**Wind-up walking robot with sparks in its chest**

**Who it is for**
- Children from six years and adults who like old-style toys. Toy and gift shops ask for a robot that works without batteries.
- 100,000 a year.

**What it does**
- Walks on a smooth table and lifts each foot in turn; swings its arms against each other.
- Throws real sparks, seen through a red window in the chest and out of reach of fingers.
- Each arm can also be posed by hand without harm.

**Targets**
- One winding: at least 20 s of running and 0.4 m of walking.
- Winding takes no more than 10 N from finger and thumb each.
- Mass: 130 g at most.
- Fits our standard carton, 180 mm high, 100 mm wide and 90 mm deep inside, with the arms turned as we like.

**Safety**
- ASTM F963, graded from six years. Whatever a child can grip takes a pull of 67 N and a twist of 0.45 N m.
- Whatever the sparks strike must not go on burning.

**Use**
- Indoors and dry. The toy mates with nothing but the table and the hand.

**Cost**
- Factory cost below 6 US dollars, tools included over three years.

**Our shop**
- We are a toy maker with moulding, pressing, casting, wire forming, machining, printing and assembly lines. Outside suppliers cover plating, rubber, springs, electronics, small motors, textiles, abrasives, fasteners and packaging.

# The design

**What one winding has to pay for**

Two jobs draw on the spring: lifting the toy and grinding sparks. At the 130 g limit the toy weighs 1.28 N. If a crank of 2.3 mm throw lifts it, the crankshaft needs 1.28 × 2.3 = 2.9 N mm. The key turns 4.8 times slower and a gear mesh loses perhaps 12%, so that is 2.9 × 4.8 / 0.88 = 16 N mm at the key. With friction in the legs I estimate up to 19. The sparks add about 25, worked out below. The spring must therefore still give roughly 40 N mm when the toy stops.

**Lifting a foot without falling over**

Legs swinging from a hip would need one-way rollers in the soles to get forward. I hang each leg on a crank instead, and guide its top by a slot on the shoulder shaft, 39.9 mm above the crankshaft. The foot then follows a flat ellipse: it rises 2 × 2.3 = 4.6 mm and moves about 13 mm fore and aft. The cranks stand half a turn apart.

On one foot, the toy needs support under its middle. Both feet want that same space. Wide plates would collide: when the feet are level they are only 13 mm out of step. Two narrow bars on each foot do fit. They are at most 5.4 mm wide, so they clear when level. They are about 3 mm high, so they pass over each other when one foot is up. They reach 8.3 mm past the middle. The soles slope by 1.4° with the bar tips lowest, to damp sideways rocking.

**A spring that a child can wind**

The key's wings take the fingers about 7.3 mm from the axis, so 10 N on each allows 146 N mm. I choose a flat spiral of spring steel, 7 × 0.25 mm and about 795 mm long. Its rate is 206,000 × 7 × 0.25³ / 12 × 2π / 795 = 15 N mm a turn. Running from about 40 up to 115 N mm gives 5 turns, and winding ends at 115 / 14.6 = 8 N a finger. Strip of 0.3 mm with the same length and turns would give 1.73 times the torque and need 14 N.

The coiled-up spring is the winding stop, which saves a slip clutch. A ratchet of 0.25 mm strip, whose two pawls drop into ten windows of the main gear, lets the key turn back past the train.

**Sparks from a slow spring**

The crankshaft turns at no more than 88 rpm. One further stage of 5 to 1 would need a 30 mm wheel to reach a rubbing speed of 0.7 m/s. Two stages of 40 to 8 teeth do it with a bought 6 mm corundum wheel: 120 turns for each turn of the key, so 2,200 rpm at most.

A lighter flint on a leaf of 0.1 mm spring steel presses on the wheel with an estimated 0.08 N when running. With a drag coefficient of 0.6 that is 0.6 × 0.08 × 3 = 0.14 N mm, or 0.14 × 120 / 0.88³ = 25 N mm at the key. The wound spring offers 115 × 0.88³ / 120 = 0.65 N mm at this shaft. The flint sits near the top of the wheel, so the sparks fly forward to the window.

**Holding the speed**

Fully wound, the spring has some 70 N mm to spare, and the toy would race. An escapement needs another toothed wheel and a pivoted pallet. A rubber rotor on the end of the spark shaft, inside a nylon drum, needs only two mouldings. Its shoes touch from about 600 rpm and should hold the shaft under 2,200 rpm, which is 1.5 steps of each leg a second.

**A motor frame that also holds the toy together**

The motor stands upright between the legs, with 13 mm between its plates. The right plate, its flanges and its tabs are one stamping of 0.5 mm steel; the left plate is a flat cover. Each die punches all its bearing holes in one stroke, so the gear centres of 14.5, 12 and 12 mm don't depend on bends. Three pillars, 14.1 mm from the key's axis, tie the plates and fence the spring.

Screws and bosses would cost pieces, time and sink marks. Four folded tabs of the frame hold the chest plate in front and the shell behind.

Gears are stamped from steel sheet. Pinions are hobbed brass, and two of the three are riveted to a gear. Shafts are headed wire. Cranks, spring core and arbor bush are zinc die castings, because each joins a shaped hole to a round bearing or pin.

**Shell, tin and red film**

A body of folded tin can't carry ears, ribs and rockets without many pieces. One moulding in flame-retardant impact polystyrene (HIPS) carries them all, with 1.2 mm walls. It is drawn front to back, so every detail drafts that way and only the shoulder holes need slides. The key slot and both leg slots are open to the front, so the finished motor slides in with key and legs in place. The head's front is a second moulding, cemented on.

Face, chest and shins are 0.2 mm tinplate, which takes print well. The window is 0.5 mm polycarbonate film of a flame-retardant grade, since sparks strike it. It overlaps its 29 × 17.6 mm opening by 5 mm at the sides and 3 mm above and below. The front edges of the motor plates stand close behind it and back it against a finger.

**Arms that swing and give way**

Each arm is moulded on a 3 mm steel shaft of its own. A peg on the leg, 9.7 mm from the shoulder axis, rocks a sprung steel lever by about asin(2.3 / 9.7) = 14° each way. The lever grips a 2 mm part of the shaft with an estimated 11 N on each jaw. It slips at 2 × 11 × 0.16 × 1 = 3.5 N mm, so a child who turns the arm loads the leg with only 3.5 / 9.7 = 0.4 N.

**Putting it together**

Gears, pinions and shafts are joined first. The spring comes wound in a keeper ring, which is stripped off as it goes between the pillars. The cover is riveted on, then come governor rotor, flint spring and cranks. The crank pins get silicone grease, which polystyrene bears. Legs, push-on rings and key follow, and the motor slides into the shell. Arms, E-clips and levers go in from outside and from the open front, then chest plate and head. There are no cables. Nothing is meant to be opened again.

**Check against the brief**

- Running 20 s and walking 0.4 m, each foot lifted in turn: I expect 25 s at a mean of 1,440 rpm, 0.5 m and a lift of up to 4.6 mm; to be tested. A steady 2,200 rpm would give only 16 s and call for heavier governor shoes.
- Winding force: 8 N at the end for the spring alone; to be tested with the drag of ratchet and coils.
- Mass: estimated at 115 to 120 g; to be weighed.
- Carton: met. The toy is about 161 mm high at the top of a step, 87 mm wide over the key, and about 73 mm deep with the arms turned back and the feet furthest apart.
- Arms swing against each other and can be posed: met in layout, except that the left arm can't hang down while the key turns; the slip torque is to be tested.
- Sparks visible and out of reach: the film closes the window, but the leg slots leave 8 to 15 mm open in front of each shin. Whether a finger gets from there to the sparks isn't shown; if a finger probe does, the chest plate needs a lip below. Brightness to be tested.
- No continued burning: film chosen for it; to be tested, also for the polystyrene nearby. Plain polystyrene, acetal and PET burn on once they are lit, so shell, head front and legs are moulded in a flame-retardant polystyrene that is allowed in toys, and the governor drum in a flame-retardant nylon, at a higher price per kilogram. The spring guard, 5 mm from the spark wheel, is cut from film of the window's grade.
- Pull of 67 N and twist of 0.45 N m: missed at the legs, arms and key; to be tested on the head, and on the others once their shafts and pins are thicker. A pull on a leg puts about 580 MPa into the crankshaft at its flat and about 210 MPa into the zinc crank pin, so that is the first test. Cast zinc yields at about the second figure and unhardened wire at about the first. A forward pull at the sole, 71.4 mm below the crank pin, is worse: it puts 67 × 71.4 / 39.9 = 120 N on the shoulder shaft, or about 850 MPa into its 2 mm part, and 67 + 120 = 187 N on the crank pin, which raises the first two figures 2.8 times, to about 1,620 and 590 MPa. A sideways pull on a claw, 37 mm from the shoulder axis, bends the shoulder shaft with 67 × 37 = 2,480 N mm, or about 935 MPa in its 3 mm part and 2,500 MPa where the 2 mm part begins, and its unhardened wire yields too. A forward pull on the key's wings, where the key slot is open, bends the unhardened 2.5 mm arbor with 67 × 31.5 = 2,110 N mm, or about 810 MPa. The crank pinion is only 4 mm thick at the root and leaves the crankshaft little room to grow, so a fastener supplier hardens and tempers this shaft to yield at about 940 MPa. That alone isn't enough. Crankshaft, crank pins, shoulder shafts and arbor must therefore become thicker, by an amount still to be worked out for a pull on foot, claw or key from any side; crank hubs, crank pinion, leg bores and slots, push-on rings, E-clips, arm levers, key, spring core and arbor bush have to follow.
- Other tests of ASTM F963: drop, edges of tin and key, and pinching at key and legs are still to be done.
- Cost: not costed; pieces, assembly and tools must be added up before release. Folded tabs, stamped gears, the missing clutch and the sealed-in flint serve it.

Still open: the key turns in the plane of the left arm, so that arm must be raised before winding and stay up until the toy stops. Key or arm must move, unless the buyer, whom I have yet to ask, allows this.

Weak spots that I accept: the flint can't be renewed. There is no stop lever; a child holds the key or the legs. The wound spring works at about 1,580 MPa, so its life needs a test.

The model that follows still has the thin crankshaft, crank pins, shoulder shafts and arbor. I won't release it until all of them are changed.

design.py (build123d, millimetres) builds the pieces and their assembly, and ends with product, the parts list, where each made piece names the folder of its shop programs. Its other words: bodies: what moves as one, the first standing still; joins: how the copies of a body hold; joints: a tree, each at 0 in the pose drawn; flexible: thin and springy; loops: pins that close a linkage; couples: gears, screws, belts and cables; springs: their two ends; order: each copy with the way it comes from, and how far; show: about six seconds of the product at work; along: threaded on before the wire is fixed; bends: pressed aside as the other moves; yearly: how many are made in a year; spec: the ratings, loads, sizes and flows of such a product; drives: what moves each axis; tools: tool points with their payload; balances: it walks, flies, swims or balances. Part 1 of 2:

FILE: design.py
"""Wind-up sparking robot: a clockwork toy that walks, swings its arms and throws flint sparks behind a red window.

The torso's frame has its origin under the middle of the torso, at the seam of the head; the robot faces -y and its left is +x.
Pieces that lie across the robot (motor, legs, arms) are drawn in side view: their x is the torso's y, their y is up and their z points to the robot's left.
"""

from functools import cache
from math import acos, asin, atan2, cos, degrees, pi, radians, sin, sqrt, tan

from build123d import *


def polar(r, angle, about=(0, 0)):
    return about[0] + r * cos(radians(angle)), about[1] + r * sin(radians(angle))


def bearing(start, end):
    return degrees(atan2(end[1] - start[1], end[0] - start[0]))


def slope(angle):
    return tan(radians(angle))


def y_at(z, low, high):
    """The depth of the side-view line from low to high, at the height z."""
    return low[0] + (high[0] - low[0]) * (z - low[1]) / (high[1] - low[1])


# Body shell
WALL = 1.2
DRAFT = 0.7
TORSO_HALF = 31.8  # at the seam
TORSO_HEIGHT = 72
ROOF_FALL = 9.5  # degrees, toward the back
FLOOR_RISE = 0.3  # of the underside, from the front edge to the seam
CORNER_Y = 13.3
BACK_Y, BACK_HALF = 23.5, 23
FRONT_EDGE = [(-28.2, -3), (-28.2, 8.5), (-24.5, 29.5), (-28, 66), (0, TORSO_HEIGHT)]  # of the side walls
EDGE_R = 1.2
LEG_SLOT = (10.7, 25.2, 18)  # from x, to x, end y
KEY_SLOT = 3.8
PANEL_Z, PANEL_SIZE, PANEL_X = 60, (18.4, 8, 1.4), 12.4
DIAL_D, DIAL_X = 6, (16.4, 7.8, -12.4)
ROCKET_X, ROCKET_R, ROCKET_Z = 12.6, 6, (52.5, 40, 21.7, 11.8, 3.2)  # tip, shoulder, skirt, nozzle, mouth
SKIRT_R, NOZZLE_R, FLUTES = 7, (3.7, 5), (-50, -25, 0, 25, 50)
CHEVRON = (20.5, 36, 4.8)  # point, top, half width
PEG_AT, PEG_R, PEG_END = (26.6, 50.3), 2.7, 25.5
LOUVRE_Z, LOUVRE_PITCH, LOUVRES, LOUVRE_SIZE = 11.7, 4.4, 5, (12.6, 1.6)
SEAT_DEPTH = 0.5
GUIDE_RIB_Z, GUIDE_RIB_FRONT = 52.5, -8  # keeps the top of each leg in
STOP_RIB_Z, STOP_RIB_X = (6, 62), 29.4  # the chest plate lies on their ends
SHOULDER_RIB_X, SHOULDER_RIB_Y, SHOULDER_RIB_Z = 25, -6, 63.5  # a rib reaches forward from the roof, and each tin shoulder lies on one
MOTOR_RIB_Y = 17.6  # two ribs pass a push on the head to the motor plates
FRAME_RIB_Z, FRAME_RIB_Y = (24, 35), 18.5  # four ribs straddle the motor plates, and take a push or pull on the key

# Head
HEAD_HALF, HEAD_DRAFT = 16.3, 4.3
HEAD_BACK, NECK_R = 18.4, 0.8
CROWN = [(0, 101.3), (9.5, 100), (HEAD_BACK, 97.8)]
BROW = [CROWN[0], (-9, 100.8), (-18.3, 99.9)]
VISOR_UNDER = (-18.5, 97.9)
VISOR_CORE = -16.1
CHEEK_Y, CHIN_Y = -12.8, -20
FACE_Y, FACE_HALF, FACE_Z = -5.5, 10, (73.7, 96)
FACE_PLATE = (29, 69.8, 99.5)  # width, bottom, top
FACE_RIB_Z, FACE_RIB_X = (76.5, 94.8), 11.8
EAR_Z, EAR_R, EAR_HIGH = 87.3, (9.7, 7.2, 5), (2.7, 3.9)  # foot, cushion and button
FIN = (21.3, 6.4, 9.4, 2)  # reach, half height at tip and root, thickness
CROWN_RIBS, CROWN_PITCH, CROWN_RIB_HIGH, CROWN_RIB_ENDS = 5, 4.35, 1.7, (10.2, -14.5)
NAPE_PITCH, NAPE_TOP, NAPE_HIGH = 4.6, 90, 2.6

# Tinplate and window
TIN = 0.2
CHEST_HALF = 30.4
CHEST_LINE = [(-27.6, 1.5), (-27.6, 8.5), (-23.8, 29.5), (-27.3, 65.5), (-0.1, 70.4)]  # the printed face
WINDOW_Z, WINDOW_SIZE, WINDOW_R = 51.3, (29, 17.6), 3
RIM_LAND, RIM_WIDE, RIM_HIGH = 0.3, 2.2, 0.6
FILM, FILM_SIZE = 0.5, (39, 23.6)

# Arms
ARM_X = 34.3
UPPER_ARM, FOREARM = 28, 24.5
DISC_HIGH, BOSS_HIGH, LINK_HIGH, LINK_RIB_HIGH = 5.1, 7.2, 3, 4.3
SHOULDER_R = (11.8, 9.4, 6.9, 4.9, 2.7)  # disc, boss, groove, ring, dish
ELBOW_R = (7.7, 5, 2.9)  # disc, boss, dish
CLAW_R, CLAW_MOUTH = (10, 4.3), 2.8
UPPER_LINK, FORE_LINK = (17, 8.6), (11.6, 11.6)  # widths at the two centres
HUB_D, HUB_X = 5.8, 32.2
ARM_WALL = 1.4
LEFT_ARM_BACK, RIGHT_ARM_BACK = 79, 41

# Legs
LEG_WALL, LEG_DRAFT = 1.2, 0.6
LEG_INNER, LEG_OUTER = 11.5, 23.2
LEG_LENGTH = 111.3  # sole to the middle of the guide slot
SHIN_Y = -2
SHIN = [(12.3, 17), (14.7, 35.5), (14, 55)]  # half depth, height
THIGH_BACK = [(10, 72), (3, 80), (3, 101), (11.6, 110.3), (11.6, 112.5), (3, 117)]
THIGH_FRONT = [(-3.5, 117), (-7, 106), (-7, 81), (-11, 75)]
THIGH_RELIEF = (70, 95, 7.5)  # it grows shallower from the crank up: from, to, by
POST_AT = (0, 101)  # keeps the top of the leg off the motor
FOOT_HIGH, FOOT_HALF, FOOT_OUTER = 17.5, (28.9, 20.8), (30.9, 26.5)  # at the sole, at the top
WELT_HIGH, WELT_HALF, WELT_OUTER = 1.7, 28.9, 31.2
NOTCH_WIDE, NOTCH_HIGH = 4, 10
BAR_Y, BAR_Z, BAR_R, BAR_TIP = 25.3, 0.5, (2.7, 2.1), -8.3
SOLE_CAMBER = 1.4  # degrees: the tips of the bars are lowest, so that the toy doesn't rock from side to side
FOOT_RIB_PITCH, FOOT_RIB_TOP, FOOT_RIB_HIGH = 3.9, 13.5, 1.7
SHIN_PANEL = [(9.9, 23.7), (11.8, 35.5), (11, 52.5)]
SHIN_RECESS = 1.2
PANEL_TAB_WIDE, PANEL_TAB_LONG, PANEL_TAB_R = 3.8, 2.8, 0.2

# Key
KEY_T, KEY_X, KEY_GRIP = 1, 33.5, 0.04
KEY_SPAN, KEY_LOBE_R, KEY_LOBE_Z = 24, 4.7, 7
KEY_BAND, KEY_BEND_R, KEY_BANDS = 2.6, 0.3, (1, -1, 1)
KEY_SLIT, KEY_SLIT_LONG = 1, 8
KEY_TURN = 126

# Gear train: 48 to 10, then twice 40 to 8
MODULE, PRESSURE_ANGLE, SHIFT, BACKLASH = 0.5, 20, 0.3, 0.06
MAIN_TEETH, CRANK_TEETH, GEAR_TEETH, PINION_TEETH = 48, 10, 40, 8
FIRST_CENTRES = MODULE * (MAIN_TEETH + CRANK_TEETH) / 2
CENTRES = MODULE * (GEAR_TEETH + PINION_TEETH) / 2
SHOULDER_AXIS = (0, 57)
KEY_AXIS = (7.5, 29.5)
CRANK_AXIS = (0, KEY_AXIS[1] - sqrt(FIRST_CENTRES**2 - KEY_AXIS[0] ** 2))
SECOND_AXIS = polar(CENTRES, 132, CRANK_AXIS)
SPARK_AXIS = polar(CENTRES, 108, SECOND_AXIS)
MAIN_T, MAIN_X = 0.7, -3
GEAR_T, GEAR_HOLES, GEAR_HOLE_RING, GEAR_HOLE_D = 0.5, 5, 5.4, 5
PINION_FACE, PINION_HUB_D, CRANK_PINION_HUB_D = 2.2, 3, 3.6
PINION_HEAD = (0.6, 0.5)  # of the riveted hub: how much wider, how high
CRANK_PINION_X = -3.6  # the shoulder that carries its gear
PIVOT_D, SEAT_D, FAST_SHAFT_D = 1.5, 1.8, 2.3  # the steps of the two fast shafts
PIVOT_END = 8.2
CRANKSHAFT_D, CRANK_SEAT_D = 2.5, 2.7
COLLAR_D, COLLAR_T = 3.2, 1
PLAY, SHAFT_GRIP, LEAD_IN, POINT = 0.08, 0.05, 0.15, 0.6

# Motor case
SHEET, BEND_R, FOLD_R, RELIEF = 0.5, 0.4, 0.1, 0.8
CASE_HALF = 6.5  # inside
END_PLAY = 0.2
FLOOR_Z, SHELF_Z, BRACKET_Z, TOP_Z = 2.25, 37.3, 46.3, 62.75  # middles of the flanges
CASE_BACK = BACK_Y - WALL
BEHIND_CHEST = SEAT_DEPTH + TIN + 0.05
CASE_WINDOWS = [
    [(-21.1, 42.5), (-2.5, 42.5), (-2.5, 58.5), (-22.7, 58.5)],
    [(-20.5, 20.5), (-12, 20.5), (-12, 33.5), (-20.5, 33.5)],
    [(-24, 6.3), (19, 6.3), (19, 13.3), (-3, 13.3), (-5.5, 17.5), (-22.2, 17.5)],
]
CASE_GAP = (2.5, 18.3)  # between the post that carries the shoulder shaft and the back bar
FLANGE_WIDE = CASE_BACK - CASE_GAP[1]
BRACKET, BRACKET_END = (11.8, 17.3), 5.5  # it carries the flint spring: from y, to y; to x
SHELF_BACK, SHELF_NOTCH = -20.1, (-19.1, 20.5)  # the shelf is folded out of this notch
TAB_WIDE, TAB_LONG = 4.4, (3.6, 5.2)  # lower, upper
LUG_WIDE, SHELF_LUG_WIDE, LUG_LONG = 2.2, 1.4, 2.2
TAB_ROUND = 0.4  # corner radius of a tab, as a share of its width
PILLAR_D, PILLAR_HEAD, PILLAR_RING, PILLAR_ANGLES = 2, (2.2, 0.4), 14.1, (128, 45, -70)  # the first anchors the spring

# Mainspring, arbor and ratchet
ARBOR, ARBOR_R, ARBOR_END, ARBOR_HEAD, ARBOR_PLAY = 2.5, 0.3, 43, (3.9, 0.8), 0.06
ARBOR_EAR = (1.4, 0.5, 1.2)  # wide, high, long
JOURNAL_D, JOURNAL_END = 4.8, 9
BUSH_D, GEAR_SEAT_D, GEAR_PLAY, RATCHET_SQUARE = 7.2, 6.2, 0.1, 4.4
CORE_D, CORE_SLOT, CORE_WAIST, CORE_DRAFT = 7, 1, 3.5, 0.55
SPRING_WIDE, SPRING_T, SPRING_HALF_TURNS, SPRING_OUTER = 7, 0.25, 32, 12.2
SPRING_TONGUE, SPRING_HOOK_R = 1, 0.75  # the radius inside the hook
SPRING_EYE, SPRING_EYE_R = 300, 1.1  # degrees, and the radius inside
SPRING_PRELOAD = 3  # turns that it is wound as drawn, near the end of its run: 44 N mm
GUARD_D, GUARD_T = 24.8, 0.3
RATCHET_T, RATCHET_HUB_R, RATCHET_SPOKE = 0.25, 4.2, 3
PAWL_R, PAWL_ARC = (6.8, 9.2), 100  # degrees from the spoke to the tip
PAWL_ANGLE, PAWL_TIP, PAWL_BEND_R, PAWL_ROOM = 20, 1.8, 1.25, 0.4
RATCHET_WINDOWS = 10

# Walking gear
THROW, CRANK_TURN = 2.3, 145
CRANK_X, CRANK_WEB, CRANK_HUB_D, CRANK_BOSS_D = 7.2, 4, 5, 3.6
CRANK_FLAT, CRANK_GRIP = 0.85, 0.03  # the flat's distance from the axis
CRANK_PIN_D, PIN_DRAFT = 2.5, 0.55
RING_D, RING_T = 7, 0.25
LEVER_X, LEVER_R, LEVER_PEG_D = 7.8, 9.7, 3
LEVER_T, LEVER_WIDE, LEVER_TIP, LEVER_BEND_R = 0.4, 3.5, 12.7, 1.8  # the radius of the strip's middle
LEVER_WAIST, LEVER_SEAT = 41, 20  # degrees of the bends
LEVER_PRELOAD = 5  # degrees that it is bent further shut than drawn: 11 N on each jaw, and 3.5 N mm to slip
SHAFT_D, SHOULDER_D, SHOULDER_PLAY = 2, 3, 0.25
SHOULDER_STEPS = (4.5, 27, 38)  # the shaft's inner end, where it thickens, its outer end
GROOVE_D, GROOVE_WIDE, GROOVE_X = 2.3, 0.65, (29.8, 33.4, 34.7)  # one for the clip, and two for the arm's plastic to key into
SHOULDER_FLATS = (2.2, 35.8)  # across, and from where
CLIP_D, CLIP_T, CLIP_MOUTH = 6, 0.6, 2  # DIN 6799, size 2.3

# Spark unit
WHEEL_D, WHEEL_WIDE, WHEEL_BORE = 6, 3, 2.4
FLINT_D, FLINT_LONG, FLINT_GRIP, FLINT_ANGLE = 2.3, 5, 0.08, 75
CUP_D, CUP_DEEP, CUP_FLOOR, CUP_STEM, CUP_HEAD = 3.4, 2.5, 0.8, 1.6, (2.6, 0.5)
LEAF_T, LEAF_WIDE, LEAF_FOOT, LEAF_TIP, LEAF_BEND_R = 0.1, 4, (4.4, 10), 3.5, 1
LEAF_PRELOAD = 16  # degrees that it is bent further than it sits: 0.11 N on the flint at rest, 0.08 N running, 0.05 N when it is worn down to the cup
RIVET_D, RIVET_X, RIVET_Y = 1.5, 2.7, 14.6
RIVET_HOLE, STEM_HOLE = RIVET_D + 0.1, CUP_STEM + 0.1

# Governor
DRUM_BORE, DRUM_WALL, DRUM_DEEP, DRUM_FLOOR, DRUM_HOLE = 17, 0.8, 5.2, 0.8, 2.6
DRUM_PEG_D, DRUM_PEG_Y, DRUM_PEG_HEAD = 2, 4.3, (3, 0.5)
ROTOR_WIDE, ROTOR_HUB_D, ROTOR_GAP = 4.6, 3.4, 0.4
STUB_D, ROTOR_BORE = 1.2, 1
ROTOR_ARM_R, ROTOR_SHOE_R = (6.4, 7.4), 2.7
ROTOR_SPOKE, ROTOR_SLIT, ROTOR_ARM = 2.4, 1, 30  # the arm in degrees; it and its shoe trail the spoke

# Sizes that follow from those above
CHEST_LEAN = bearing(CHEST_LINE[2], CHEST_LINE[3]) - 90
CLAW_TIP = polar(CLAW_R[0] - 0.5, 200, (-FOREARM, -UPPER_ARM))
GUIDE = SHOULDER_AXIS[1] - CRANK_AXIS[1]
CRANK_HOLE = LEG_LENGTH - GUIDE
PANEL_FLOOR = LEG_OUTER - SHIN_RECESS
PANEL_TABS = (SHIN_PANEL[0][1] + 0.55, SHIN_PANEL[-1][1] - 0.55)
KEY_LONG = 3 * KEY_BAND + 2 * KEY_SLIT
CASE_OUTER = CASE_HALF + SHEET
INSIDE = CASE_HALF - END_PLAY
SECOND_PINION_X = GEAR_T + PINION_HEAD[1] - INSIDE
PINION_BORE, CRANK_PINION_BORE = SEAT_D - SHAFT_GRIP, CRANK_SEAT_D - SHAFT_GRIP
BEND_START = BEND_R + SHEET / 2
FLANGE_ROOT = BEND_START + RELIEF
ARBOR_TURN = KEY_TURN - 45
BUSH_FACE, RATCHET_X = MAIN_X - 0.05, MAIN_X + MAIN_T + 0.05
CORE_X = RATCHET_X + RATCHET_T + 0.05
PAWL_FLAT = PAWL_TIP + 0.6  # from the tip to where the pawl lies flat
SPRING_X = INSIDE - SPRING_WIDE
SPRING_INNER = CORE_D / 2 + SPRING_T / 2
SPRING_STEP = (SPRING_OUTER - SPRING_INNER) / SPRING_HALF_TURNS
HOOK_X = CORE_D / 2 - SPRING_HOOK_R
SPRING_LEAD = sqrt(PILLAR_RING**2 - (SPRING_OUTER + SPRING_EYE_R + SPRING_T / 2) ** 2)
SPRING_START = PILLAR_ANGLES[0] + degrees(asin(SPRING_LEAD / PILLAR_RING))
SHOULDER_HOLE = SHOULDER_D + SHOULDER_PLAY
LEAF_Z = BRACKET_Z + (SHEET + LEAF_T) / 2
LEAF_EYE = polar(WHEEL_D / 2 + FLINT_LONG + CUP_FLOOR + LEAF_T / 2, FLINT_ANGLE, SPARK_AXIS)
LEAF_CRANK = polar(LEAF_TIP, FLINT_ANGLE - 90, LEAF_EYE)
LEAF_KNEE = (BRACKET[0] - 0.5, LEAF_Z)
ON_FLOOR = (Align.CENTER, Align.CENTER, Align.MIN)


# ---------------------------------------------------------------- sketches that several pieces use


def strip(plane, points, thickness, radius):
    """The section of bent sheet: its middle line runs through the points, with bends of that inside radius."""
    with BuildSketch(plane) as section:
        with BuildLine():
            if len(points) > 2:
                FilletPolyline(*points, radius=radius + thickness / 2)
            else:
                Line(*points)
        trace(line_width=thickness)
    return section.sketch


def both_sides(points, middle=0):
    """A symmetric outline from its right half."""
    return [(middle + a, b) for a, b in points] + [(middle - a, b) for a, b in reversed(points)]


def gear_outline(teeth, shift):
    """Involute teeth, the first one on +x."""
    pressure = radians(PRESSURE_ANGLE)
    pitch_r = MODULE * teeth / 2
    base_r, root_r, tip_r = pitch_r * cos(pressure), pitch_r - MODULE * (1.25 - shift), pitch_r + MODULE * (1 + shift)

    def half_tooth(r):
        roll = acos(min(base_r / r, 1))
        return degrees((pi / 2 + 2 * shift * tan(pressure) - BACKLASH / MODULE) / teeth + tan(pressure) - pressure - tan(roll) + roll)

    foot_r = max(base_r, root_r)
    with BuildSketch() as tooth:
        with BuildLine():
            flank = ThreePointArc(*(polar(r, half_tooth(r)) for r in (foot_r, (foot_r + tip_r) / 2, tip_r)))
            Line(polar(root_r - 0.2, half_tooth(foot_r)), flank @ 0)
            mirror(about=Plane.XZ)
            CenterArc((0, 0), tip_r, -half_tooth(tip_r), 2 * half_tooth(tip_r))
            Line(*(polar(root_r - 0.2, side * half_tooth(foot_r)) for side in (-1, 1)))
        make_face()
    with BuildSketch() as outline:
        Circle(root_r)
        with PolarLocations(0, teeth):
            add(tooth.sketch)
    return outline.sketch


def arbor_section(play=0):
    with BuildSketch() as square:
        RectangleRounded(ARBOR + play, ARBOR + play, ARBOR_R + play / 2)
    return square.sketch


def sector(inner, outer, start, stop):
    """A piece of a ring between two angles."""
    with BuildSketch() as band:
        with BuildLine():
            arcs = [CenterArc((0, 0), r, start, stop - start) for r in (inner, outer)]
            for end in (0, 1):
                Line(arcs[0] @ end, arcs[1] @ end)
        make_face()
    return band.sketch


def turned(profile):
    """A solid of revolution about z, from (radius, z) points."""
    with BuildPart() as solid:
        with BuildSketch(Plane.XZ):
            Polygon(*profile)
        revolve(axis=Axis.Z)
    return solid.part


def rounded_tab(plane, path, wide, thickness):
    """A sheet tab along the path, with a round tip."""
    with BuildPart() as tab:
        extrude(strip(plane, path, thickness, FOLD_R), wide / 2, both=True)
        tip = plane.from_local_coords(path[-1])
        end = tab.faces().sort_by(lambda face: (face.center() - tip).length)[0]
        fillet(end.edges().sort_by(SortBy.LENGTH)[:2], TAB_ROUND * wide)
    return tab.part


# ---------------------------------------------------------------- body shell and head


def side_x(y):
    return TORSO_HALF - y * slope(DRAFT)


def head_x(y):
    return HEAD_HALF - abs(y) * slope(HEAD_DRAFT)


def roof_z(y):
    return TORSO_HEIGHT - y * slope(ROOF_FALL)


def floor_z(y):
    return FLOOR_RISE + y * slope(DRAFT)


def shoulder_z(y):
    """The printed face of the tin shoulders."""
    (y0, z0), (y1, z1) = CHEST_LINE[-2:]
    return z0 + (z1 - z0) * (y - y0) / (y1 - y0)


@cache
def torso_form(inset):
    """The torso as a solid that runs out past the open front; with an inset, the room inside it."""
    front, back = -32, BACK_Y + 2
    top = [(0, roof_z(0) - inset), (0, 80), (front, 80)] if inset else [(front, roof_z(front))]
    with BuildPart() as form:
        with BuildSketch():
            Polygon(*both_sides([(side_x(front) - inset, front), (side_x(CORNER_Y) - inset, CORNER_Y - 0.37 * inset), (BACK_HALF - 0.47 * inset, BACK_Y - inset)]))
        extrude(amount=90, both=True)
        with BuildSketch(Plane.YZ):
            Polygon((front - 1, floor_z(front - 1) + inset), (back, floor_z(back) + inset), (back, roof_z(back) - inset), *top)
        extrude(amount=40, both=True, mode=Mode.INTERSECT)
        if not inset:
            fillet([edge for edge in form.edges() if edge.center().Y > front + 2], EDGE_R)
    return form.part


@cache
def nape_form(inset):
    """The rear half of the head."""
    with BuildPart() as form:
        with BuildSketch(Plane.YZ):
            with BuildLine():
                crown = ThreePointArc(*((y, z - inset) for y, z in CROWN))
                Polyline(crown @ 1, (HEAD_BACK, 64), (0, 64), crown @ 0)
            make_face()
        extrude(amount=20, both=True)
        with BuildSketch():
            Polygon(*both_sides([(HEAD_HALF - inset, 0), (head_x(HEAD_BACK - inset) - inset, HEAD_BACK - inset)]))
        extrude(amount=110, mode=Mode.INTERSECT)
        if not inset:
            fillet([edge for edge in form.edges() if edge.center().Y > 1 and edge.center().Z > 65], EDGE_R)
    return form.part


def ear_form(inset, way):
    """Half of each ear: a cushion with a button on it. way is 1 behind the seam and -1 in front of it."""
    (foot, cushion, button), (low, high) = EAR_R, EAR_HIGH
    wall = Plane((HEAD_HALF, 0, EAR_Z), x_dir=(0, 0, 1), z_dir=(1, way * slope(HEAD_DRAFT), 0))
    with BuildPart() as ear:
        with BuildSketch(wall * Plane.XZ.location):
            if inset:
                Polygon((0, -2), (cushion - inset / 2, -2), (cushion - inset, low - inset), (0, low - inset))
            else:
                with BuildLine():
                    ThreePointArc((foot, 0), (foot - 0.9, 0.7 * low), (cushion, low))
                    Polyline((cushion, low), (button, low), (button - 0.1, high), (0, high), (0, -1), (foot, -1), (foot, 0))
                make_face()
        revolve(axis=Axis(wall.origin, wall.z_dir))
        split(bisect_by=Plane.XZ, keep=Keep.BOTTOM if way > 0 else Keep.TOP)
        mirror(about=Plane.YZ)
    return ear.part


def crown_ribs(line, end):
    """The five ribs on one half of the crown, from the seam to their rounded ends."""
    way = 1 if end > 0 else -1
    with BuildPart() as rib:
        for y, high, wide in ((0, 1, 2.7), (end - 1.4 * way, 1, 2.4), (end - 0.5 * way, 0.75, 2.2), (end, 0.1, 1.9)):
            crown_z = line[0][1] + (line[1][1] - line[0][1]) * y / line[1][0]
            with BuildSketch(Plane.XZ.offset(-y)):
                Polygon(*both_sides([(wide / 2 + 0.1, crown_z - 0.6), (wide / 2 - 0.15, crown_z + high * CROWN_RIB_HIGH - 0.35), (wide / 2 - 0.5, crown_z + high * CROWN_RIB_HIGH)]))
        loft(ruled=True)
    with BuildPart() as ribs:
        with GridLocations(CROWN_PITCH, 0, CROWN_RIBS, 1):
            add(rib.part)
    return ribs.part


def rocket_form(inset):
    """Both rockets, half sunk in the back; with an inset, the hollows behind them."""
    tip, shoulder, skirt, nozzle, mouth = ROCKET_Z
    r = ROCKET_R - inset
    with BuildPart() as rocket:
        with BuildSketch(Plane.XZ):
            with BuildLine():
                nose = TangentArc((r, shoulder), (0, tip - 2 * inset), tangent=(0, 1))
                if inset:
                    Polyline(nose @ 0, (r, nozzle + inset + 0.5), (NOZZLE_R[0] - inset, nozzle + inset), (NOZZLE_R[0] - inset, mouth + inset + 0.5), (0, mouth + inset), nose @ 1)
                else:
                    Polyline(nose @ 0, (r, skirt + 0.2), (SKIRT_R, skirt), (SKIRT_R, nozzle + 0.4), (NOZZLE_R[0], nozzle), (NOZZLE_R[1], mouth + 0.5), (0, mouth), nose @ 1)
            make_face()
        revolve(axis=Axis.Z, revolution_arc=180)
        if inset:
            extrude(rocket.faces().filter_by(Plane.XZ), WALL + 0.2, taper=-3)
        else:
            with BuildSketch(Plane.XY.offset(nozzle)):
                with Locations([Rot(0, 0, 90 + angle) * Pos(SKIRT_R + 0.1, 0) for angle in FLUTES]):
                    Polygon((-0.45, 0), (0, -0.7), (0, 0.7))
            extrude(amount=skirt - nozzle + 0.5, mode=Mode.SUBTRACT)
    with BuildPart() as pair:
        with Locations((ROCKET_X, BACK_Y, 0), (-ROCKET_X, BACK_Y, 0)):
            add(rocket.part)
    return pair.part


def peg_form(inset):
    """The round-nosed peg on each rear corner; with an inset, its core."""
    r = PEG_R - inset
    with BuildPart() as peg:
        with BuildSketch(Plane.XY.offset(PEG_AT[1])):
            with BuildLine():
                nose = TangentArc((PEG_AT[0], PEG_END - inset), (PEG_AT[0] + r, PEG_END - PEG_R + 0.05), tangent=(1, 0))
                Polyline(nose @ 1, (PEG_AT[0] + r + 0.15, CORNER_Y), (PEG_AT[0], CORNER_Y), nose @ 0)
            make_face()
        revolve(axis=Axis((PEG_AT[0], 0, PEG_AT[1]), (0, 1, 0)))
        mirror(about=Plane.YZ)
    return peg.part


def shell_room(inset):
    """All that lies more than inset inside the shell's skin."""
    with BuildPart() as room:
        add([torso_form(inset), nape_form(inset), ear_form(inset, 1), rocket_form(inset), peg_form(inset)])
    return room.part


def shell_slots():
    """The two leg slots and the key slot, open to the front so that the motor slides in."""
    start, stop, end = LEG_SLOT
    with BuildPart() as slots:
        with BuildSketch(Plane.XY.offset(-2)) as plan:
            Polygon((start - 0.1, -32), (stop + 0.3, -32), (stop - 0.3, end), (start + 0.4, end))
            fillet(plan.vertices().group_by(Axis.Y)[-1], 1.5)
            mirror(about=Plane.YZ)
        extrude(amount=2 + floor_z(end) + WALL + 0.05)
        with BuildSketch(Plane.YZ.offset(TORSO_HALF - WALL - 0.5)):
            with Locations(KEY_AXIS):
                Circle(KEY_SLOT / 2)
                Polygon((0, KEY_SLOT / 2), (-40, KEY_SLOT / 2 + 0.5), (-40, -KEY_SLOT / 2 - 0.5), (0, -KEY_SLOT / 2))
        extrude(amount=4)
    return slots.part


def make_body_shell():
    back = Plane((0, BACK_Y, 0), x_dir=(-1, 0, 0), z_dir=(0, 1, 0))
    corner_from, corner_to = Vector(side_x(CORNER_Y), CORNER_Y), Vector(BACK_HALF, BACK_Y)
    along = (corner_to - corner_from).normalized()
    corner = Plane((corner_from + corner_to) / 2, x_dir=along, z_dir=along.cross(Vector(0, 0, 1)))
    with BuildPart() as louvre:
        long, high = LOUVRE_SIZE
        Wedge(long, high, LOUVRE_PITCH - 0.1, 2.6, LOUVRE_PITCH / 2 - 0.2, long - 1, LOUVRE_PITCH / 2 + 0.1, rotation=(90, 0, 0), align=(Align.CENTER, Align.MIN, Align.CENTER))
    with BuildPart() as trim:
        with Locations([corner * Pos(0, LOUVRE_Z + k * LOUVRE_PITCH, -0.05) for k in range(LOUVRES)]):
            add(louvre.part)
        with BuildSketch(Plane.XZ):  # fin on the rear half of each ear
            Polygon((HEAD_HALF - 1, EAR_Z - FIN[2] - 0.7), (FIN[0], EAR_Z - FIN[1]), (FIN[0], EAR_Z + FIN[1]), (HEAD_HALF - 1, EAR_Z + FIN[2] + 0.7))
        extrude(amount=-FIN[3], taper=3)
        mirror(about=Plane.YZ)
    with BuildPart() as nape_rib:
        for z, wide, high in ((roof_z(HEAD_BACK) - 1, NAPE_PITCH - 0.3, NAPE_HIGH), (NAPE_TOP, 0.6, 0.05)):
            with BuildSketch(Plane.XY.offset(z)):
                Polygon(*both_sides([(wide / 2, HEAD_BACK - 0.2), (0.07 * wide, HEAD_BACK + high)]))
        loft()
    with BuildPart() as inner_ribs:
        for z in FACE_RIB_Z:  # they guide the hood and hold the face plate against it
            for y, thick, inner, outer in ((FACE_Y + TIN + 0.05, 0.8, FACE_RIB_X, head_x(FACE_Y) - WALL - 0.1), (0, 0.9, FACE_RIB_X - 0.1, HEAD_HALF - WALL - 0.1)):
                with BuildSketch(Plane.XZ.offset(-y)):
                    with Locations((inner, z)):
                        Rectangle(outer - inner, thick, align=(Align.MIN, Align.CENTER))
            loft()
            for y, thick, inner in ((0, 0.9, FACE_RIB_X - 0.1), (HEAD_BACK - 1, 1.25, FACE_RIB_X - 0.4)):
                with BuildSketch(Plane.XZ.offset(-y)):
                    with Locations((inner, z)):
                        Rectangle(head_x(y) - 0.7 - inner, thick, align=(Align.MIN, Align.CENTER))
            loft()
        stops = [(z, chest_plane(z).origin.Y + TIN + 0.05, STOP_RIB_X, 0.6) for z in STOP_RIB_Z]
        for z, front, inner, thick in [(GUIDE_RIB_Z, GUIDE_RIB_FRONT, LEG_OUTER + 0.45, 0.8), *stops]:
            for y in (front, BACK_Y):
                grow = (y - front) * slope(0.55)
                with BuildSketch(Plane.XZ.offset(-y)):
                    with Locations((inner - grow, z)):
                        Rectangle(side_x(y) - inner + grow, thick + 2 * grow, align=(Align.MIN, Align.CENTER))
            add(loft(mode=Mode.PRIVATE) & torso_form(WALL / 2))
        for y in (SHOULDER_RIB_Y, BACK_Y):
            grow = (y - SHOULDER_RIB_Y) * slope(0.55)
            with BuildSketch(Plane.XZ.offset(-y)):
                with Locations((SHOULDER_RIB_X, SHOULDER_RIB_Z - grow)):
                    Rectangle(0.7 + 2 * grow, 10, align=(Align.CENTER, Align.MIN))
        shoulder_rib = loft(mode=Mode.PRIVATE) & torso_form(WALL / 2)
        with BuildSketch(Plane.YZ):
            Polygon(*((y, shoulder_z(y) - TIN - 0.05) for y in (SHOULDER_RIB_Y - 1, 0)), (0, 80), (SHOULDER_RIB_Y - 1, 80))
        add(shoulder_rib - extrude(amount=TORSO_HALF, mode=Mode.PRIVATE))
        for y, thick, gap in ((MOTOR_RIB_Y, 0.7, 0.15), (BACK_Y, 0.85, 0.09)):
            with BuildSketch(Plane.XZ.offset(-y)):
                with Locations((CASE_HALF - 0.5, TOP_Z + SHEET / 2 + gap)):
                    Rectangle(thick, 8, align=(Align.CENTER, Align.MIN))
        add(loft(mode=Mode.PRIVATE) & torso_form(WALL / 2))
        for z in FRAME_RIB_Z:
            for y, thick, gap in ((FRAME_RIB_Y, 0.8, 0.7), (FRAME_RIB_Y + 1, 0.82, 0.12), (BACK_Y + ROCKET_R, 1, 0.02)):
                with BuildSketch(Plane.XZ.offset(-y)):
                    with Locations((CASE_OUTER + gap, z)):
                        Rectangle(ROCKET_X - CASE_OUTER - 2 * gap, thick, align=(Align.MIN, Align.CENTER))
            add(loft(ruled=True, mode=Mode.PRIVATE) & (torso_form(WALL / 2) + rocket_form(WALL / 2)))
        mirror(about=Plane.YZ)
    with BuildPart() as shell:
        add([torso_form(0), nape_form(0)])
        fillet([edge for edge in shell.edges() if abs(edge.center().Z - roof_z(edge.center().Y)) < 0.05 and 1 < edge.center().Y < HEAD_BACK + 0.1 and abs(edge.center().X) < HEAD_HALF], NECK_R)
        with BuildSketch(Plane.YZ):
            Polygon(*FRONT_EDGE, (0, 85), (-40, 85), (-40, -3))
        extrude(amount=40, both=True, mode=Mode.SUBTRACT)
        add([ear_form(0, 1), crown_ribs(CROWN, CROWN_RIB_ENDS[0]), rocket_form(0), peg_form(0), trim.part])
        with GridLocations(NAPE_PITCH, 0, CROWN_RIBS, 1):
            add(nape_rib.part)
        with BuildSketch(back):  # dial panels
            with Locations((PANEL_X, PANEL_Z), (-PANEL_X, PANEL_Z)):
                RectangleRounded(*PANEL_SIZE[:2], 0.6)
        extrude(amount=PANEL_SIZE[2], taper=8)
        with Locations([back.offset(PANEL_SIZE[2]) * Pos(-x, PANEL_Z) for x in DIAL_X]):
            Cone(DIAL_D / 2 - 0.2, DIAL_D / 2, 1, align=(Align.CENTER, Align.CENTER, Align.MAX), mode=Mode.SUBTRACT)
        point, top, half = CHEVRON
        with BuildSketch(back):  # chevron between the rockets
            Polygon(*both_sides([(0.6, point), (half - 0.6, top - 1.1), (half + 0.5, top - 1.1), (half + 0.5, top), (half - 3.4, top), (half - 3.4, top - 1.1), (half - 2.3, top - 1.1), (0.1, point + 4.5)]))
        extrude(amount=0.7)
        add(shell_room(WALL), mode=Mode.SUBTRACT)
        add(inner_ribs.part)
        add(shell_slots(), mode=Mode.SUBTRACT)
        for z, way, long in ((FLOOR_Z, 1, TAB_LONG[0]), (TOP_Z, -1, TAB_LONG[1])):  # a slot and a sunk seat for each back tab
            with BuildSketch(back) as seat:
                with Locations((0, z + way * long / 2)):
                    Rectangle(TAB_WIDE + 0.8, long + 1.4)
                fillet(seat.vertices().group_by(Axis.Y)[-1 if way > 0 else 0], TAB_WIDE / 2)
            extrude(amount=-SEAT_DEPTH, mode=Mode.SUBTRACT)
            with Locations((0, BACK_Y - WALL / 2, z - way * 0.05)):
                Box(TAB_WIDE + 0.3, WALL + 0.02, SHEET + 0.3, mode=Mode.SUBTRACT)
        with Locations(Plane.YZ * Pos(*SHOULDER_AXIS)):
            Cylinder(SHOULDER_HOLE / 2, 2 * TORSO_HALF + 2, mode=Mode.SUBTRACT)
    return shell.part


def chin_z(y):
    """The hood's lower edge follows the tin shoulders."""
    return shoulder_z(y) + 0.1


@cache
def hood_form(inset):
    """The front half of the head with its visor and chin, running out below; with an inset, the room inside."""
    sill, lintel = FACE_Z[0] - 0.2, FACE_Z[1] + 0.5
    with BuildPart() as form:
        with BuildSketch(Plane.YZ) as profile:
            with BuildLine():
                brow = ThreePointArc(*((y, z - inset) for y, z in BROW))
                if inset:
                    Polyline(brow @ 0, (0, 60), (CHIN_Y, 60), (CHIN_Y, BROW[2][1] - inset), brow @ 1)
                else:
                    visor = TangentArc(brow @ 1, VISOR_UNDER, tangent=brow % 1)
                    Polyline(visor @ 1, (CHEEK_Y, lintel), (CHEEK_Y, sill), (CHIN_Y, sill - 0.2), (CHIN_Y, 60), (0, 60), brow @ 0)
            make_face()
            if inset:
                visor = [(CHEEK_Y + inset, lintel + inset - 0.1), (VISOR_CORE + inset, lintel + inset + 0.4), (VISOR_CORE + inset, 105)]
                Polygon(*visor, (-25, 105), (-25, 55), (CHIN_Y + inset, 55), (CHIN_Y + inset, sill - 0.2 - inset), (CHEEK_Y + inset, sill - inset), mode=Mode.SUBTRACT)
            else:
                fillet(profile.vertices().sort_by_distance((CHIN_Y, sill))[0], 1)
        extrude(amount=20, both=True)
        with BuildSketch():
            Polygon(*both_sides([(head_x(-25) - inset, -25), (HEAD_HALF - inset, 0)]))
        extrude(amount=110, mode=Mode.INTERSECT)
        if not inset:
            sides = form.faces().sort_by(Axis.X)
            fillet([edge for face in (sides[0], sides[-1]) for edge in face.edges() if edge.center().Y < -1 and edge.center().Z > 61], 0.8)
    return form.part


def face_tunnel(grow, past=0):
    """The recess in which the face shows; grown, the outside of its wall."""
    low, high = FACE_Z
    with BuildPart() as tunnel:
        for y, flare in ((FACE_Y + past, 0), (CHEEK_Y + (WALL - 0.2 if grow else -0.01), 1)):
            with BuildSketch(Plane.XZ.offset(-y)):
                Polygon(*both_sides([(FACE_HALF + 0.5 * flare + grow, low - 0.2 * flare - grow), (FACE_HALF + 0.5 * flare + grow, high + 0.5 * flare + grow)]))
        loft()
    return tunnel.part


def make_head_front():
    with BuildPart() as hood:
        add([hood_form(0), ear_form(0, -1), crown_ribs(BROW, CROWN_RIB_ENDS[1])])
        add([hood_form(WALL), ear_form(WALL, -1)], mode=Mode.SUBTRACT)
        add(face_tunnel(1.1))
        add(face_tunnel(0), mode=Mode.SUBTRACT)
        with BuildSketch(Plane.YZ):
            Polygon((-25, 55), (1, 55), (1, chin_z(1)), (-25, chin_z(-25)))
        extrude(amount=20, both=True, mode=Mode.SUBTRACT)
    return hood.part


def make_face_plate():
    wide, bottom, top = FACE_PLATE
    with BuildPart() as plate:
        with BuildSketch():
            RectangleRounded(wide, top - bottom, 1.5)
        extrude(amount=TIN)
    return plate.part


# ---------------------------------------------------------------- chest


def chest_plane(z):
    """The printed face at that height: x across, y up, z outward."""
    if z < CHEST_LINE[1][1]:
        return Plane((0, CHEST_LINE[0][0], z), x_dir=(1, 0, 0), z_dir=(0, -1, 0))
    return Plane((0, y_at(z, *CHEST_LINE[2:4]), z), x_dir=(1, 0, 0), z_dir=(0, -1, -slope(CHEST_LEAN)))


def chest_form(depth):
    """All that lies behind the printed face (depth 0) or behind the inner face (depth TIN)."""
    points = [Vector(point) for point in CHEST_LINE]
    inward = [(b - a).normalized().cross(Vector(0, 0, 1)) for a, b in zip(points, points[1:])]
    line = [p + (a + b) * depth / (1 + a.dot(b)) for p, a, b in zip(points, inward[:1] + inward, inward)]
    line.append(points[-1] + Vector(0, depth / inward[-1].Y))
    shrink = depth * slope(22.5)
    with BuildPart() as form:
        with BuildSketch(Plane.YZ):
            with BuildLine():
                FilletPolyline(*line, radius=(1.3 - depth, 1 + depth, 1.3 - depth))
                Polyline(line[-1], (points[-1].X, points[0].Y), line[0])
            make_face()
        extrude(amount=CHEST_HALF, both=True)
        with BuildSketch(chest_plane(WINDOW_Z).offset(-depth)):  # bead round the window
            for grow, mode in ((RIM_LAND + RIM_WIDE - shrink, Mode.ADD), (RIM_LAND + shrink, Mode.SUBTRACT)):
                RectangleRounded(*(size + 2 * grow for size in WINDOW_SIZE), WINDOW_R + grow, mode=mode)
        extrude(amount=RIM_HIGH, taper=45)
        for z, long in ((SHELF_Z - TAB_LONG[1] / 2, TAB_LONG[1] + 3.2), (FLOOR_Z + TAB_LONG[0] + 1.6 - 7, 14)):  # sunk seats for the two tabs
            with BuildSketch(chest_plane(z).offset(-depth)):
                RectangleRounded(TAB_WIDE + 2 * (1 + shrink), long + 2 * shrink, 2 + shrink)
            extrude(amount=-SEAT_DEPTH, taper=45, mode=Mode.SUBTRACT)
    return form.part


def chest_openings():
    """Window, tab slot and tab notch, as seen from the front."""
    with BuildSketch(Plane.XZ) as openings:
        with Locations((0, WINDOW_Z)):
            RectangleRounded(*WINDOW_SIZE, WINDOW_R)
        with Locations((0, SHELF_Z)):
            RectangleRounded(TAB_WIDE + 0.3, SHEET + 0.3, 0.15)
        with Locations((0, FLOOR_Z + SHEET / 2 + 0.15)):
            RectangleRounded(TAB_WIDE + 0.3, SHEET + 0.85, 0.15, align=(Align.CENTER, Align.MAX))
    return openings.sketch


def make_chest_plate():
    with BuildPart() as chest:
        add(chest_form(0))
        add(chest_form(TIN), mode=Mode.SUBTRACT)
        extrude(chest_openings(), 35, mode=Mode.SUBTRACT)
    return chest.part


def make_window():
    """Dark red film, through which the sparks show. It lies between the chest plate and the front edges of the motor plates, which take a push on it."""
    with BuildPart() as film:
        with BuildSketch():
            RectangleRounded(*FILM_SIZE, WINDOW_R)
        extrude(amount=FILM)
    return film.part


# ---------------------------------------------------------------- arms


def link_band(start, end, widths, middle=0, share=1):
    """A band along an arm link: share of its width, about middle (-1 to 1 from edge to edge)."""
    start, end = Vector(start), Vector(end)
    across = (end - start).normalized().cross(Vector(0, 0, 1))
    edge = lambda side: [point + across * wide / 2 * (middle + side * share) for point, wide in zip((start, end), widths)]
    return edge(1) + edge(-1)[::-1]


def claw_form(inset, high):
    """An open ring with rounded tips; with an inset, the hollow behind it."""
    outer, inner = CLAW_R
    with BuildPart() as claw:
        for z, less in ((0, inset), (high, inset + 0.1)):
            with BuildSketch(Plane.XY.offset(z)) as ring:
                with Locations(Rot(0, 0, 180)):
                    Circle(outer - less)
                    Circle(inner + less, mode=Mode.SUBTRACT)
                Rectangle(outer + 1, CLAW_MOUTH + 2 * less, align=(Align.MAX, Align.CENTER), mode=Mode.SUBTRACT)
                corners = ring.vertices().group_by(Axis.X)
                fillet(corners[0], 2.3 - less)
                fillet(ring.vertices().filter_by(lambda v: abs(v.X - corners[1][0].X) < 1e-3), 1.7 - less)
        loft()
    return claw.part

@cache
def make_left_arm():
    elbow, wrist = (0, -UPPER_ARM), (-FOREARM, -UPPER_ARM)
    links = (((0, 0), elbow, UPPER_LINK), (elbow, wrist, FORE_LINK))
    rim, tier, groove, ring, dish = SHOULDER_R
    floor, hub_end = BOSS_HIGH - 1.2, HUB_X - ARM_X
    with BuildPart() as arm:
        for link in links:
            with BuildSketch():
                Polygon(*link_band(*link))
            extrude(amount=LINK_HIGH, taper=2, dir=(0, 0, 1))
            for middle in (-0.64, 0, 0.64):
                with BuildSketch(Plane.XY.offset(LINK_HIGH)):
                    Polygon(*link_band(*link, middle, 0.19))
                extrude(amount=LINK_RIB_HIGH - LINK_HIGH, taper=10, dir=(0, 0, 1))
        with Locations(wrist):
            Cylinder(CLAW_R[0] - 2, 2 * BOSS_HIGH, mode=Mode.SUBTRACT)
        add(turned([(0, 0), (rim, 0), (rim - 0.1, DISC_HIGH), (tier, DISC_HIGH), (tier - 0.1, BOSS_HIGH), (groove + 0.1, BOSS_HIGH), (groove - 0.1, floor), (ring + 0.1, floor), (ring - 0.1, BOSS_HIGH), (dish + 0.1, BOSS_HIGH), (dish - 0.2, floor), (0, floor - 0.3)]))
        with Locations(elbow):
            rim, tier, dish = ELBOW_R
            add(turned([(0, 0), (rim, 0), (rim - 0.1, DISC_HIGH), (tier + 0.1, DISC_HIGH), (tier - 0.1, BOSS_HIGH), (dish + 0.1, BOSS_HIGH), (dish - 0.2, floor - 0.4), (0, floor - 0.6)]))
        add(claw_form(0, DISC_HIGH).moved(Pos(*wrist)))
        disc_tops = arm.faces().filter_by(Plane.XY).filter_by_position(Axis.Z, DISC_HIGH - 0.01, DISC_HIGH + 0.01)
        boss_tops = arm.faces().filter_by(Plane.XY).group_by(Axis.Z)[-1]
        fillet([edge for face in disc_tops for edge in face.outer_wire().edges()] + list(boss_tops.edges()), 0.4)
        skin = DISC_HIGH - ARM_WALL  # discs, claw and links are cored from the inner side
        add(turned([(0, 0), (SHOULDER_R[0] - ARM_WALL, 0), (SHOULDER_R[0] - ARM_WALL - 0.1, skin), (SHOULDER_R[1] - ARM_WALL, skin), (SHOULDER_R[1] - ARM_WALL - 0.1, floor - ARM_WALL), (0, floor - ARM_WALL)]), mode=Mode.SUBTRACT)
        with Locations(elbow):
            Cone(ELBOW_R[0] - ARM_WALL, ELBOW_R[0] - ARM_WALL - 0.1, skin, align=ON_FLOOR, mode=Mode.SUBTRACT)
        add(claw_form(ARM_WALL - 0.2, skin).moved(Pos(*wrist)), mode=Mode.SUBTRACT)
        with BuildSketch():
            for link in links:
                Polygon(*link_band(*link, 0, 0.7))
            for centre, r in (((0, 0), SHOULDER_R[0]), (elbow, ELBOW_R[0]), (wrist, CLAW_R[0])):
                with Locations(centre):
                    Circle(r, mode=Mode.SUBTRACT)
        extrude(amount=LINK_HIGH - ARM_WALL, dir=(0, 0, 1), mode=Mode.SUBTRACT)
        add(turned([(0, hub_end), (HUB_D / 2 - 0.6, hub_end), (HUB_D / 2 - 0.1, hub_end + 0.5), (HUB_D / 2, floor - ARM_WALL), (0, floor - ARM_WALL)]))
        with Locations((0, 0, -ARM_X)):  # it is moulded over the end of its shaft
            add(make_shoulder_shaft(), mode=Mode.SUBTRACT)
    return arm.part


def make_right_arm():
    with BuildPart() as arm:
        mirror(make_left_arm(), Plane.XY)
    return arm.part


# ---------------------------------------------------------------- legs


def foot_side():
    """The foot's sloping outer wall."""
    return Plane((SHIN_Y, 0, FOOT_OUTER[0]), x_dir=(1, 0, 0), z_dir=(0, FOOT_OUTER[0] - FOOT_OUTER[1], FOOT_HIGH))


@cache
def leg_form(inset):
    """Foot, shin and thigh as one solid that runs out under the sole; with an inset, the room that is open to the inner side."""
    inner = Plane.XY.offset(LEG_INNER)
    low = inset or -4
    half = FOOT_HALF[0] - low * (FOOT_HALF[0] - FOOT_HALF[1]) / FOOT_HIGH
    with BuildPart() as foot:
        with BuildSketch(inner):
            Polygon(*both_sides([(half - 1.1 * inset, low), (FOOT_HALF[1] - 0.65 * inset, FOOT_HIGH - inset)], SHIN_Y))
        extrude(amount=22, taper=LEG_DRAFT)
        split(bisect_by=foot_side().offset(-inset), keep=Keep.BOTTOM)
        if not inset:
            fillet([edge for edge in foot.edges() if edge.center().Z > LEG_INNER + 1 and edge.center().Y > 0], 1.5)
    shin = [(SHIN[0][0] - 0.5, SHIN[0][1] - 4), *SHIN[1:]]
    with BuildPart() as form:
        for deep in (0, LEG_OUTER - LEG_INNER - inset):
            with BuildSketch(inner.offset(deep)):
                Polygon(*((SHIN_Y + a, b) for a, b in shin), *THIGH_BACK, *THIGH_FRONT, *((SHIN_Y - a, b) for a, b in reversed(shin)))
                if inset or deep:
                    offset(amount=-inset - deep * slope(LEG_DRAFT), kind=Kind.INTERSECTION)
        loft()
        if inset:  # room for the panel's recess
            with BuildSketch(Plane.XY.offset(LEG_OUTER)):
                with Locations((SHIN_Y, SHIN_PANEL[0][1] - inset - 0.2)):
                    Rectangle(40, SHIN_PANEL[-1][1] - SHIN_PANEL[0][1] + 2 * inset + 0.4, align=(Align.CENTER, Align.MIN))
            extrude(amount=-SHIN_RECESS - inset, taper=3, mode=Mode.SUBTRACT)
        else:
            fillet(form.edges().group_by(Axis.Z)[-1], 0.6)
        add(foot.part)
    return form.part


def leg_notches():
    """The foot's end walls are cut back where the other foot's bars pass, and the thigh is shallower than the shin."""
    start, stop, deep = THIGH_RELIEF
    with BuildPart() as notches:
        with BuildSketch(Plane.YZ.offset(SHIN_Y)):
            Polygon((WELT_HIGH - 0.2, LEG_INNER - 1), (NOTCH_HIGH + 0.3, LEG_INNER - 1), (NOTCH_HIGH, LEG_INNER + NOTCH_WIDE), (WELT_HIGH + 0.1, LEG_INNER + NOTCH_WIDE))
            Polygon((start, LEG_INNER - 1), (LEG_LENGTH + 30, LEG_INNER - 1), (LEG_LENGTH + 30, LEG_INNER + deep), (stop, LEG_INNER + deep), (start, LEG_INNER))
        extrude(amount=60, both=True)
    return notches.part


def under_sole():
    """The sole and the undersides of the bars are one plane, which rises toward the outer side."""
    with BuildPart() as below:
        with Locations(Location((0, 0, LEG_INNER), (-SOLE_CAMBER, 0, 0))):
            Box(120, 30, 120, align=(Align.CENTER, Align.MAX, Align.CENTER))
    return below.part


def pin_radius(x):
    """The crank pin and its bore in the leg taper alike."""
    return CRANK_PIN_D / 2 + (LEG_OUTER - x) * slope(PIN_DRAFT)


@cache
def make_left_leg():
    """A shell that is open to the inner side. Two bars reach past the middle of the toy, so that it stands on one foot."""
    root_r, tip_r = BAR_R
    with BuildPart() as bar:
        with BuildSketch(Plane.XZ):
            with BuildLine():
                tip = TangentArc((0, BAR_TIP), (tip_r, BAR_TIP + tip_r - 0.1), tangent=(1, 0))
                Polyline(tip @ 1, (root_r, LEG_INNER), (root_r + 0.2, FOOT_OUTER[0]), (0, FOOT_OUTER[0]), tip @ 0)
            make_face()
        revolve(axis=Axis.Z)
    with BuildPart() as beyond_wall:
        with Locations((SHIN_Y, 0, LEG_OUTER)):
            Box(4 * WELT_HALF, 7.8, 20, align=ON_FLOOR)
        add(leg_form(LEG_WALL / 2), mode=Mode.SUBTRACT)
    with BuildPart() as bars:
        with Locations([Location((SHIN_Y + way * BAR_Y, BAR_Z, LEG_INNER), (-SOLE_CAMBER, 0, 0)) * Pos(0, 0, -LEG_INNER) for way in (1, -1)]):
            add(bar.part)
        add(beyond_wall.part, mode=Mode.SUBTRACT)
    with BuildPart() as welt:
        with BuildSketch(Plane.XZ.offset(1)) as plan:
            Polygon(*both_sides([(WELT_HALF + 0.1, LEG_INNER), (WELT_HALF - 0.1, WELT_OUTER)], SHIN_Y))
            fillet(plan.vertices().group_by(Axis.Y)[-1], 2)
        extrude(amount=-WELT_HIGH - 2)
        split(bisect_by=Plane((0, WELT_HIGH, LEG_OUTER), z_dir=(0, 1, slope(LEG_DRAFT))), keep=Keep.BOTTOM)
    with BuildPart() as rib:
        Wedge(FOOT_RIB_PITCH - 0.1, FOOT_RIB_HIGH, FOOT_RIB_TOP + 3, 1.25, 1.8, FOOT_RIB_PITCH - 1.35, FOOT_RIB_TOP + 3, rotation=(90, 0, 0), align=(Align.CENTER, Align.MIN, Align.MIN))
        fillet([edge for edge in rib.edges() if edge.center().Z > 0.1 and edge.center().Y > -FOOT_RIB_TOP], 1.1)
    with BuildPart() as part:
        add([leg_form(0), welt.part])
        with Locations([foot_side() * Pos(k * FOOT_RIB_PITCH, FOOT_RIB_TOP, -0.1) for k in (-1, 0, 1)]):
            add(rib.part)
        add([leg_form(LEG_WALL), leg_notches()], mode=Mode.SUBTRACT)
        add(bars.part)
        add(under_sole(), mode=Mode.SUBTRACT)
        with BuildSketch(Plane.XY.offset(LEG_OUTER)):  # recess and tab slots for the panel
            Polygon(*both_sides(SHIN_PANEL, SHIN_Y))
        extrude(amount=-SHIN_RECESS, mode=Mode.SUBTRACT)
        with Locations((SHIN_Y, SHIN_PANEL[0][1] + 0.4, PANEL_FLOOR), (SHIN_Y, SHIN_PANEL[-1][1] - 0.4, PANEL_FLOOR)):
            Box(TAB_WIDE, 0.8, 2 * LEG_WALL + 0.2, mode=Mode.SUBTRACT)
        bore, mouth, web = pin_radius(LEG_OUTER) + 0.1, pin_radius(LEG_INNER) + 0.1, LEG_OUTER - LEG_WALL
        with Locations((0, CRANK_HOLE)):  # crank boss
            add(turned([(0, LEG_INNER), (mouth + 1, LEG_INNER), (mouth + 1.2, web), (0, web)]))
            add(turned([(0, LEG_INNER), (mouth + 0.3, LEG_INNER), (mouth, LEG_INNER + 0.4), (bore, LEG_OUTER), (0, LEG_OUTER)]), mode=Mode.SUBTRACT)
        with BuildSketch(Plane.XY.offset(web)):  # guide slot
            with Locations((0, LEG_LENGTH)):
                SlotCenterToCenter(2 * THROW + 0.8, SHAFT_D + SHOULDER_PLAY, rotation=90)
        extrude(amount=LEG_WALL, mode=Mode.SUBTRACT)
        end, r = CASE_OUTER + 0.3, LEVER_PEG_D / 2
        with Locations(POST_AT, (LEVER_R, LEG_LENGTH)):  # the post, and the peg that rocks the arm
            add(turned([(0, end), (r - 0.35, end), (r - 0.03, end + 0.4), (r + 0.1, web), (0, web)]))
    return part.part


def make_right_leg():
    with BuildPart() as part:
        mirror(make_left_leg(), Plane.XY)
    return part.part


def leg_panel_outline():
    with BuildSketch() as outline:
        (a0, b0), knee, (a1, b1) = SHIN_PANEL
        Polygon(*both_sides([(a0 - 0.2, b0 + 0.2), (knee[0] - 0.2, knee[1]), (a1 - 0.2, b1 - 0.2)]))
        fillet(outline.vertices(), 0.5)
        with Locations((0, b0), (0, b1)):
            Rectangle(PANEL_TAB_WIDE + 1.2, 3.2, mode=Mode.SUBTRACT)
    return outline.sketch


def make_leg_panel(folded=True):
    """The tin on the shin; its two tabs are folded over inside the leg."""
    under = -LEG_WALL - TIN / 2
    with BuildPart() as panel:
        extrude(leg_panel_outline(), TIN)
        for at, way in zip(PANEL_TABS, (1, -1)):
            add(rounded_tab(Plane.YZ, [(at, -0.5), (at, under), (at + way * PANEL_TAB_LONG, under)] if folded else [(at, -0.5), (at, under - PANEL_TAB_LONG + 0.1)], PANEL_TAB_WIDE, TIN))
            extrude(strip(Plane.YZ, [(at + way * 2, TIN / 2), (at, TIN / 2), (at, -0.5)], TIN, PANEL_TAB_R), PANEL_TAB_WIDE / 2, both=True)
    return panel.part


# ---------------------------------------------------------------- key


def key_outline(plane):
    lobe = (KEY_SPAN / 2 - KEY_LOBE_R, KEY_LOBE_Z)
    with BuildSketch(plane) as outline:
        with BuildLine():
            wing = CenterArc(lobe, KEY_LOBE_R, -62, 205)
            Polyline((0, 0), (3.6, 0), wing @ 0)
            Polyline(wing @ 1, (0, (wing @ 1).Y), (0, 0))
        make_face()
        mirror(about=Plane.YZ)
    return outline.sketch


def key_band(way, reach):
    """One band bends over the square arbor, or under it."""
    apex = (ARBOR + KEY_T - KEY_GRIP) / sqrt(2)
    return [(-reach, 0), (-apex, 0), (0, way * apex), (apex, 0), (reach, 0)]


def make_key():
    with BuildPart() as key:
        for band, way in enumerate(KEY_BANDS):
            extrude(strip(Plane.XY.offset(band * (KEY_BAND + KEY_SLIT)), key_band(way, KEY_SLIT_LONG / 2), KEY_T, KEY_BEND_R), KEY_BAND, dir=(0, 0, 1))
        with BuildSketch(Plane.XZ):
            add(key_outline(Plane.XY))
            Rectangle(KEY_SLIT_LONG, 2 * KEY_LONG, mode=Mode.SUBTRACT)
        extrude(amount=KEY_T / 2, both=True)
    return key.part


# ---------------------------------------------------------------- motor case


def case_front(z):
    """The plates' front edge follows the chest plate."""
    low, high = next((low, high) for low, high in zip(CHEST_LINE, CHEST_LINE[1:]) if z <= high[1])
    return y_at(z, low, high) + BEHIND_CHEST, z


def plate_face():
    """What both plates have alike: the outline without the flanges, the windows, and a hole for each shaft and pillar."""
    low, high, gap = FLOOR_Z + FLANGE_ROOT, TOP_Z - FLANGE_ROOT, BRACKET_Z - FLANGE_ROOT
    post, bar = CASE_GAP
    pivots = [SECOND_AXIS, SPARK_AXIS, *(polar(PILLAR_RING, angle, KEY_AXIS) for angle in PILLAR_ANGLES)]
    with BuildSketch() as windows:
        for corners in CASE_WINDOWS:
            Polygon(*corners)
        fillet(windows.vertices(), 1.5)
    with BuildSketch() as plate:
        Polygon((CASE_BACK, low), (CASE_BACK, high), (bar, high), (bar, gap), (post, gap), (post, high), *map(case_front, (high, CHEST_LINE[2][1], CHEST_LINE[1][1], low)))
        fillet(plate.vertices().filter_by_position(Axis.X, post - 0.1, post + 0.1), 1.5)
        add(windows.sketch, mode=Mode.SUBTRACT)
        for centres, d in (([KEY_AXIS], JOURNAL_D), ([CRANK_AXIS], CRANKSHAFT_D), ([SHOULDER_AXIS], SHAFT_D), (pivots, PIVOT_D)):
            with Locations(centres):
                Circle((d + PLAY) / 2, mode=Mode.SUBTRACT)
    return plate.sketch


def flanges():
    """(height, the side on which the plate lies, front, back, width of the lug) of two floor flanges, two top flanges, the shelf and the bracket."""
    floor, top = case_front(FLOOR_Z)[0], case_front(TOP_Z - FLANGE_ROOT)[0]
    corners = [(z, way, start, start + FLANGE_WIDE, LUG_WIDE) for z, way, front in ((FLOOR_Z, 1, floor), (TOP_Z, -1, top)) for start in (front, CASE_BACK - FLANGE_WIDE)]
    return [*corners, (SHELF_Z, 1, case_front(SHELF_Z)[0], SHELF_BACK, SHELF_LUG_WIDE), (BRACKET_Z, -1, *BRACKET, 0)]


def lug_path(z, way, folded):
    """A lug that passes through the cover and is folded over it, as (height, x)."""
    over = CASE_OUTER + SHEET / 2
    path = (z, CASE_HALF), (z, over), (z + way * LUG_LONG, over)
    return path if folded else straightened(*path, SHEET)


def body_tabs():
    """(root, fold, tip) of the four tabs that hold chest plate and shell, in side view."""
    seat = SEAT_DEPTH - SHEET / 2
    front, shelf, back = CHEST_LINE[0][0] + seat, y_at(SHELF_Z, *CHEST_LINE[2:4]) + seat, BACK_Y - seat
    return [
        (case_front(FLOOR_Z), (front, FLOOR_Z), (front, FLOOR_Z + TAB_LONG[0])),
        (case_front(SHELF_Z), (shelf, SHELF_Z), polar(TAB_LONG[1], CHEST_LEAN - 90, (shelf, SHELF_Z))),
        ((CASE_BACK, FLOOR_Z), (back, FLOOR_Z), (back, FLOOR_Z + TAB_LONG[0])),
        ((CASE_BACK, TOP_Z), (back, TOP_Z), (back, TOP_Z - TAB_LONG[1])),
    ]


def straightened(root, fold, tip, thickness):
    """A tab's path before it is folded."""
    root, fold, tip = Vector(root), Vector(fold), Vector(tip)
    long = (fold - root).length + (tip - fold).length - (2 - pi / 2) * (FOLD_R + thickness / 2)
    return [root, root + (fold - root).normalized() * long]


def case_face():
    """The flat part of the right plate."""
    with BuildSketch() as face:
        add(plate_face())
        with Locations(SHELF_NOTCH):
            Rectangle(10, SHELF_Z + FLANGE_ROOT - SHELF_NOTCH[1], align=(Align.MAX, Align.MIN), mode=Mode.SUBTRACT)
    return face.sketch
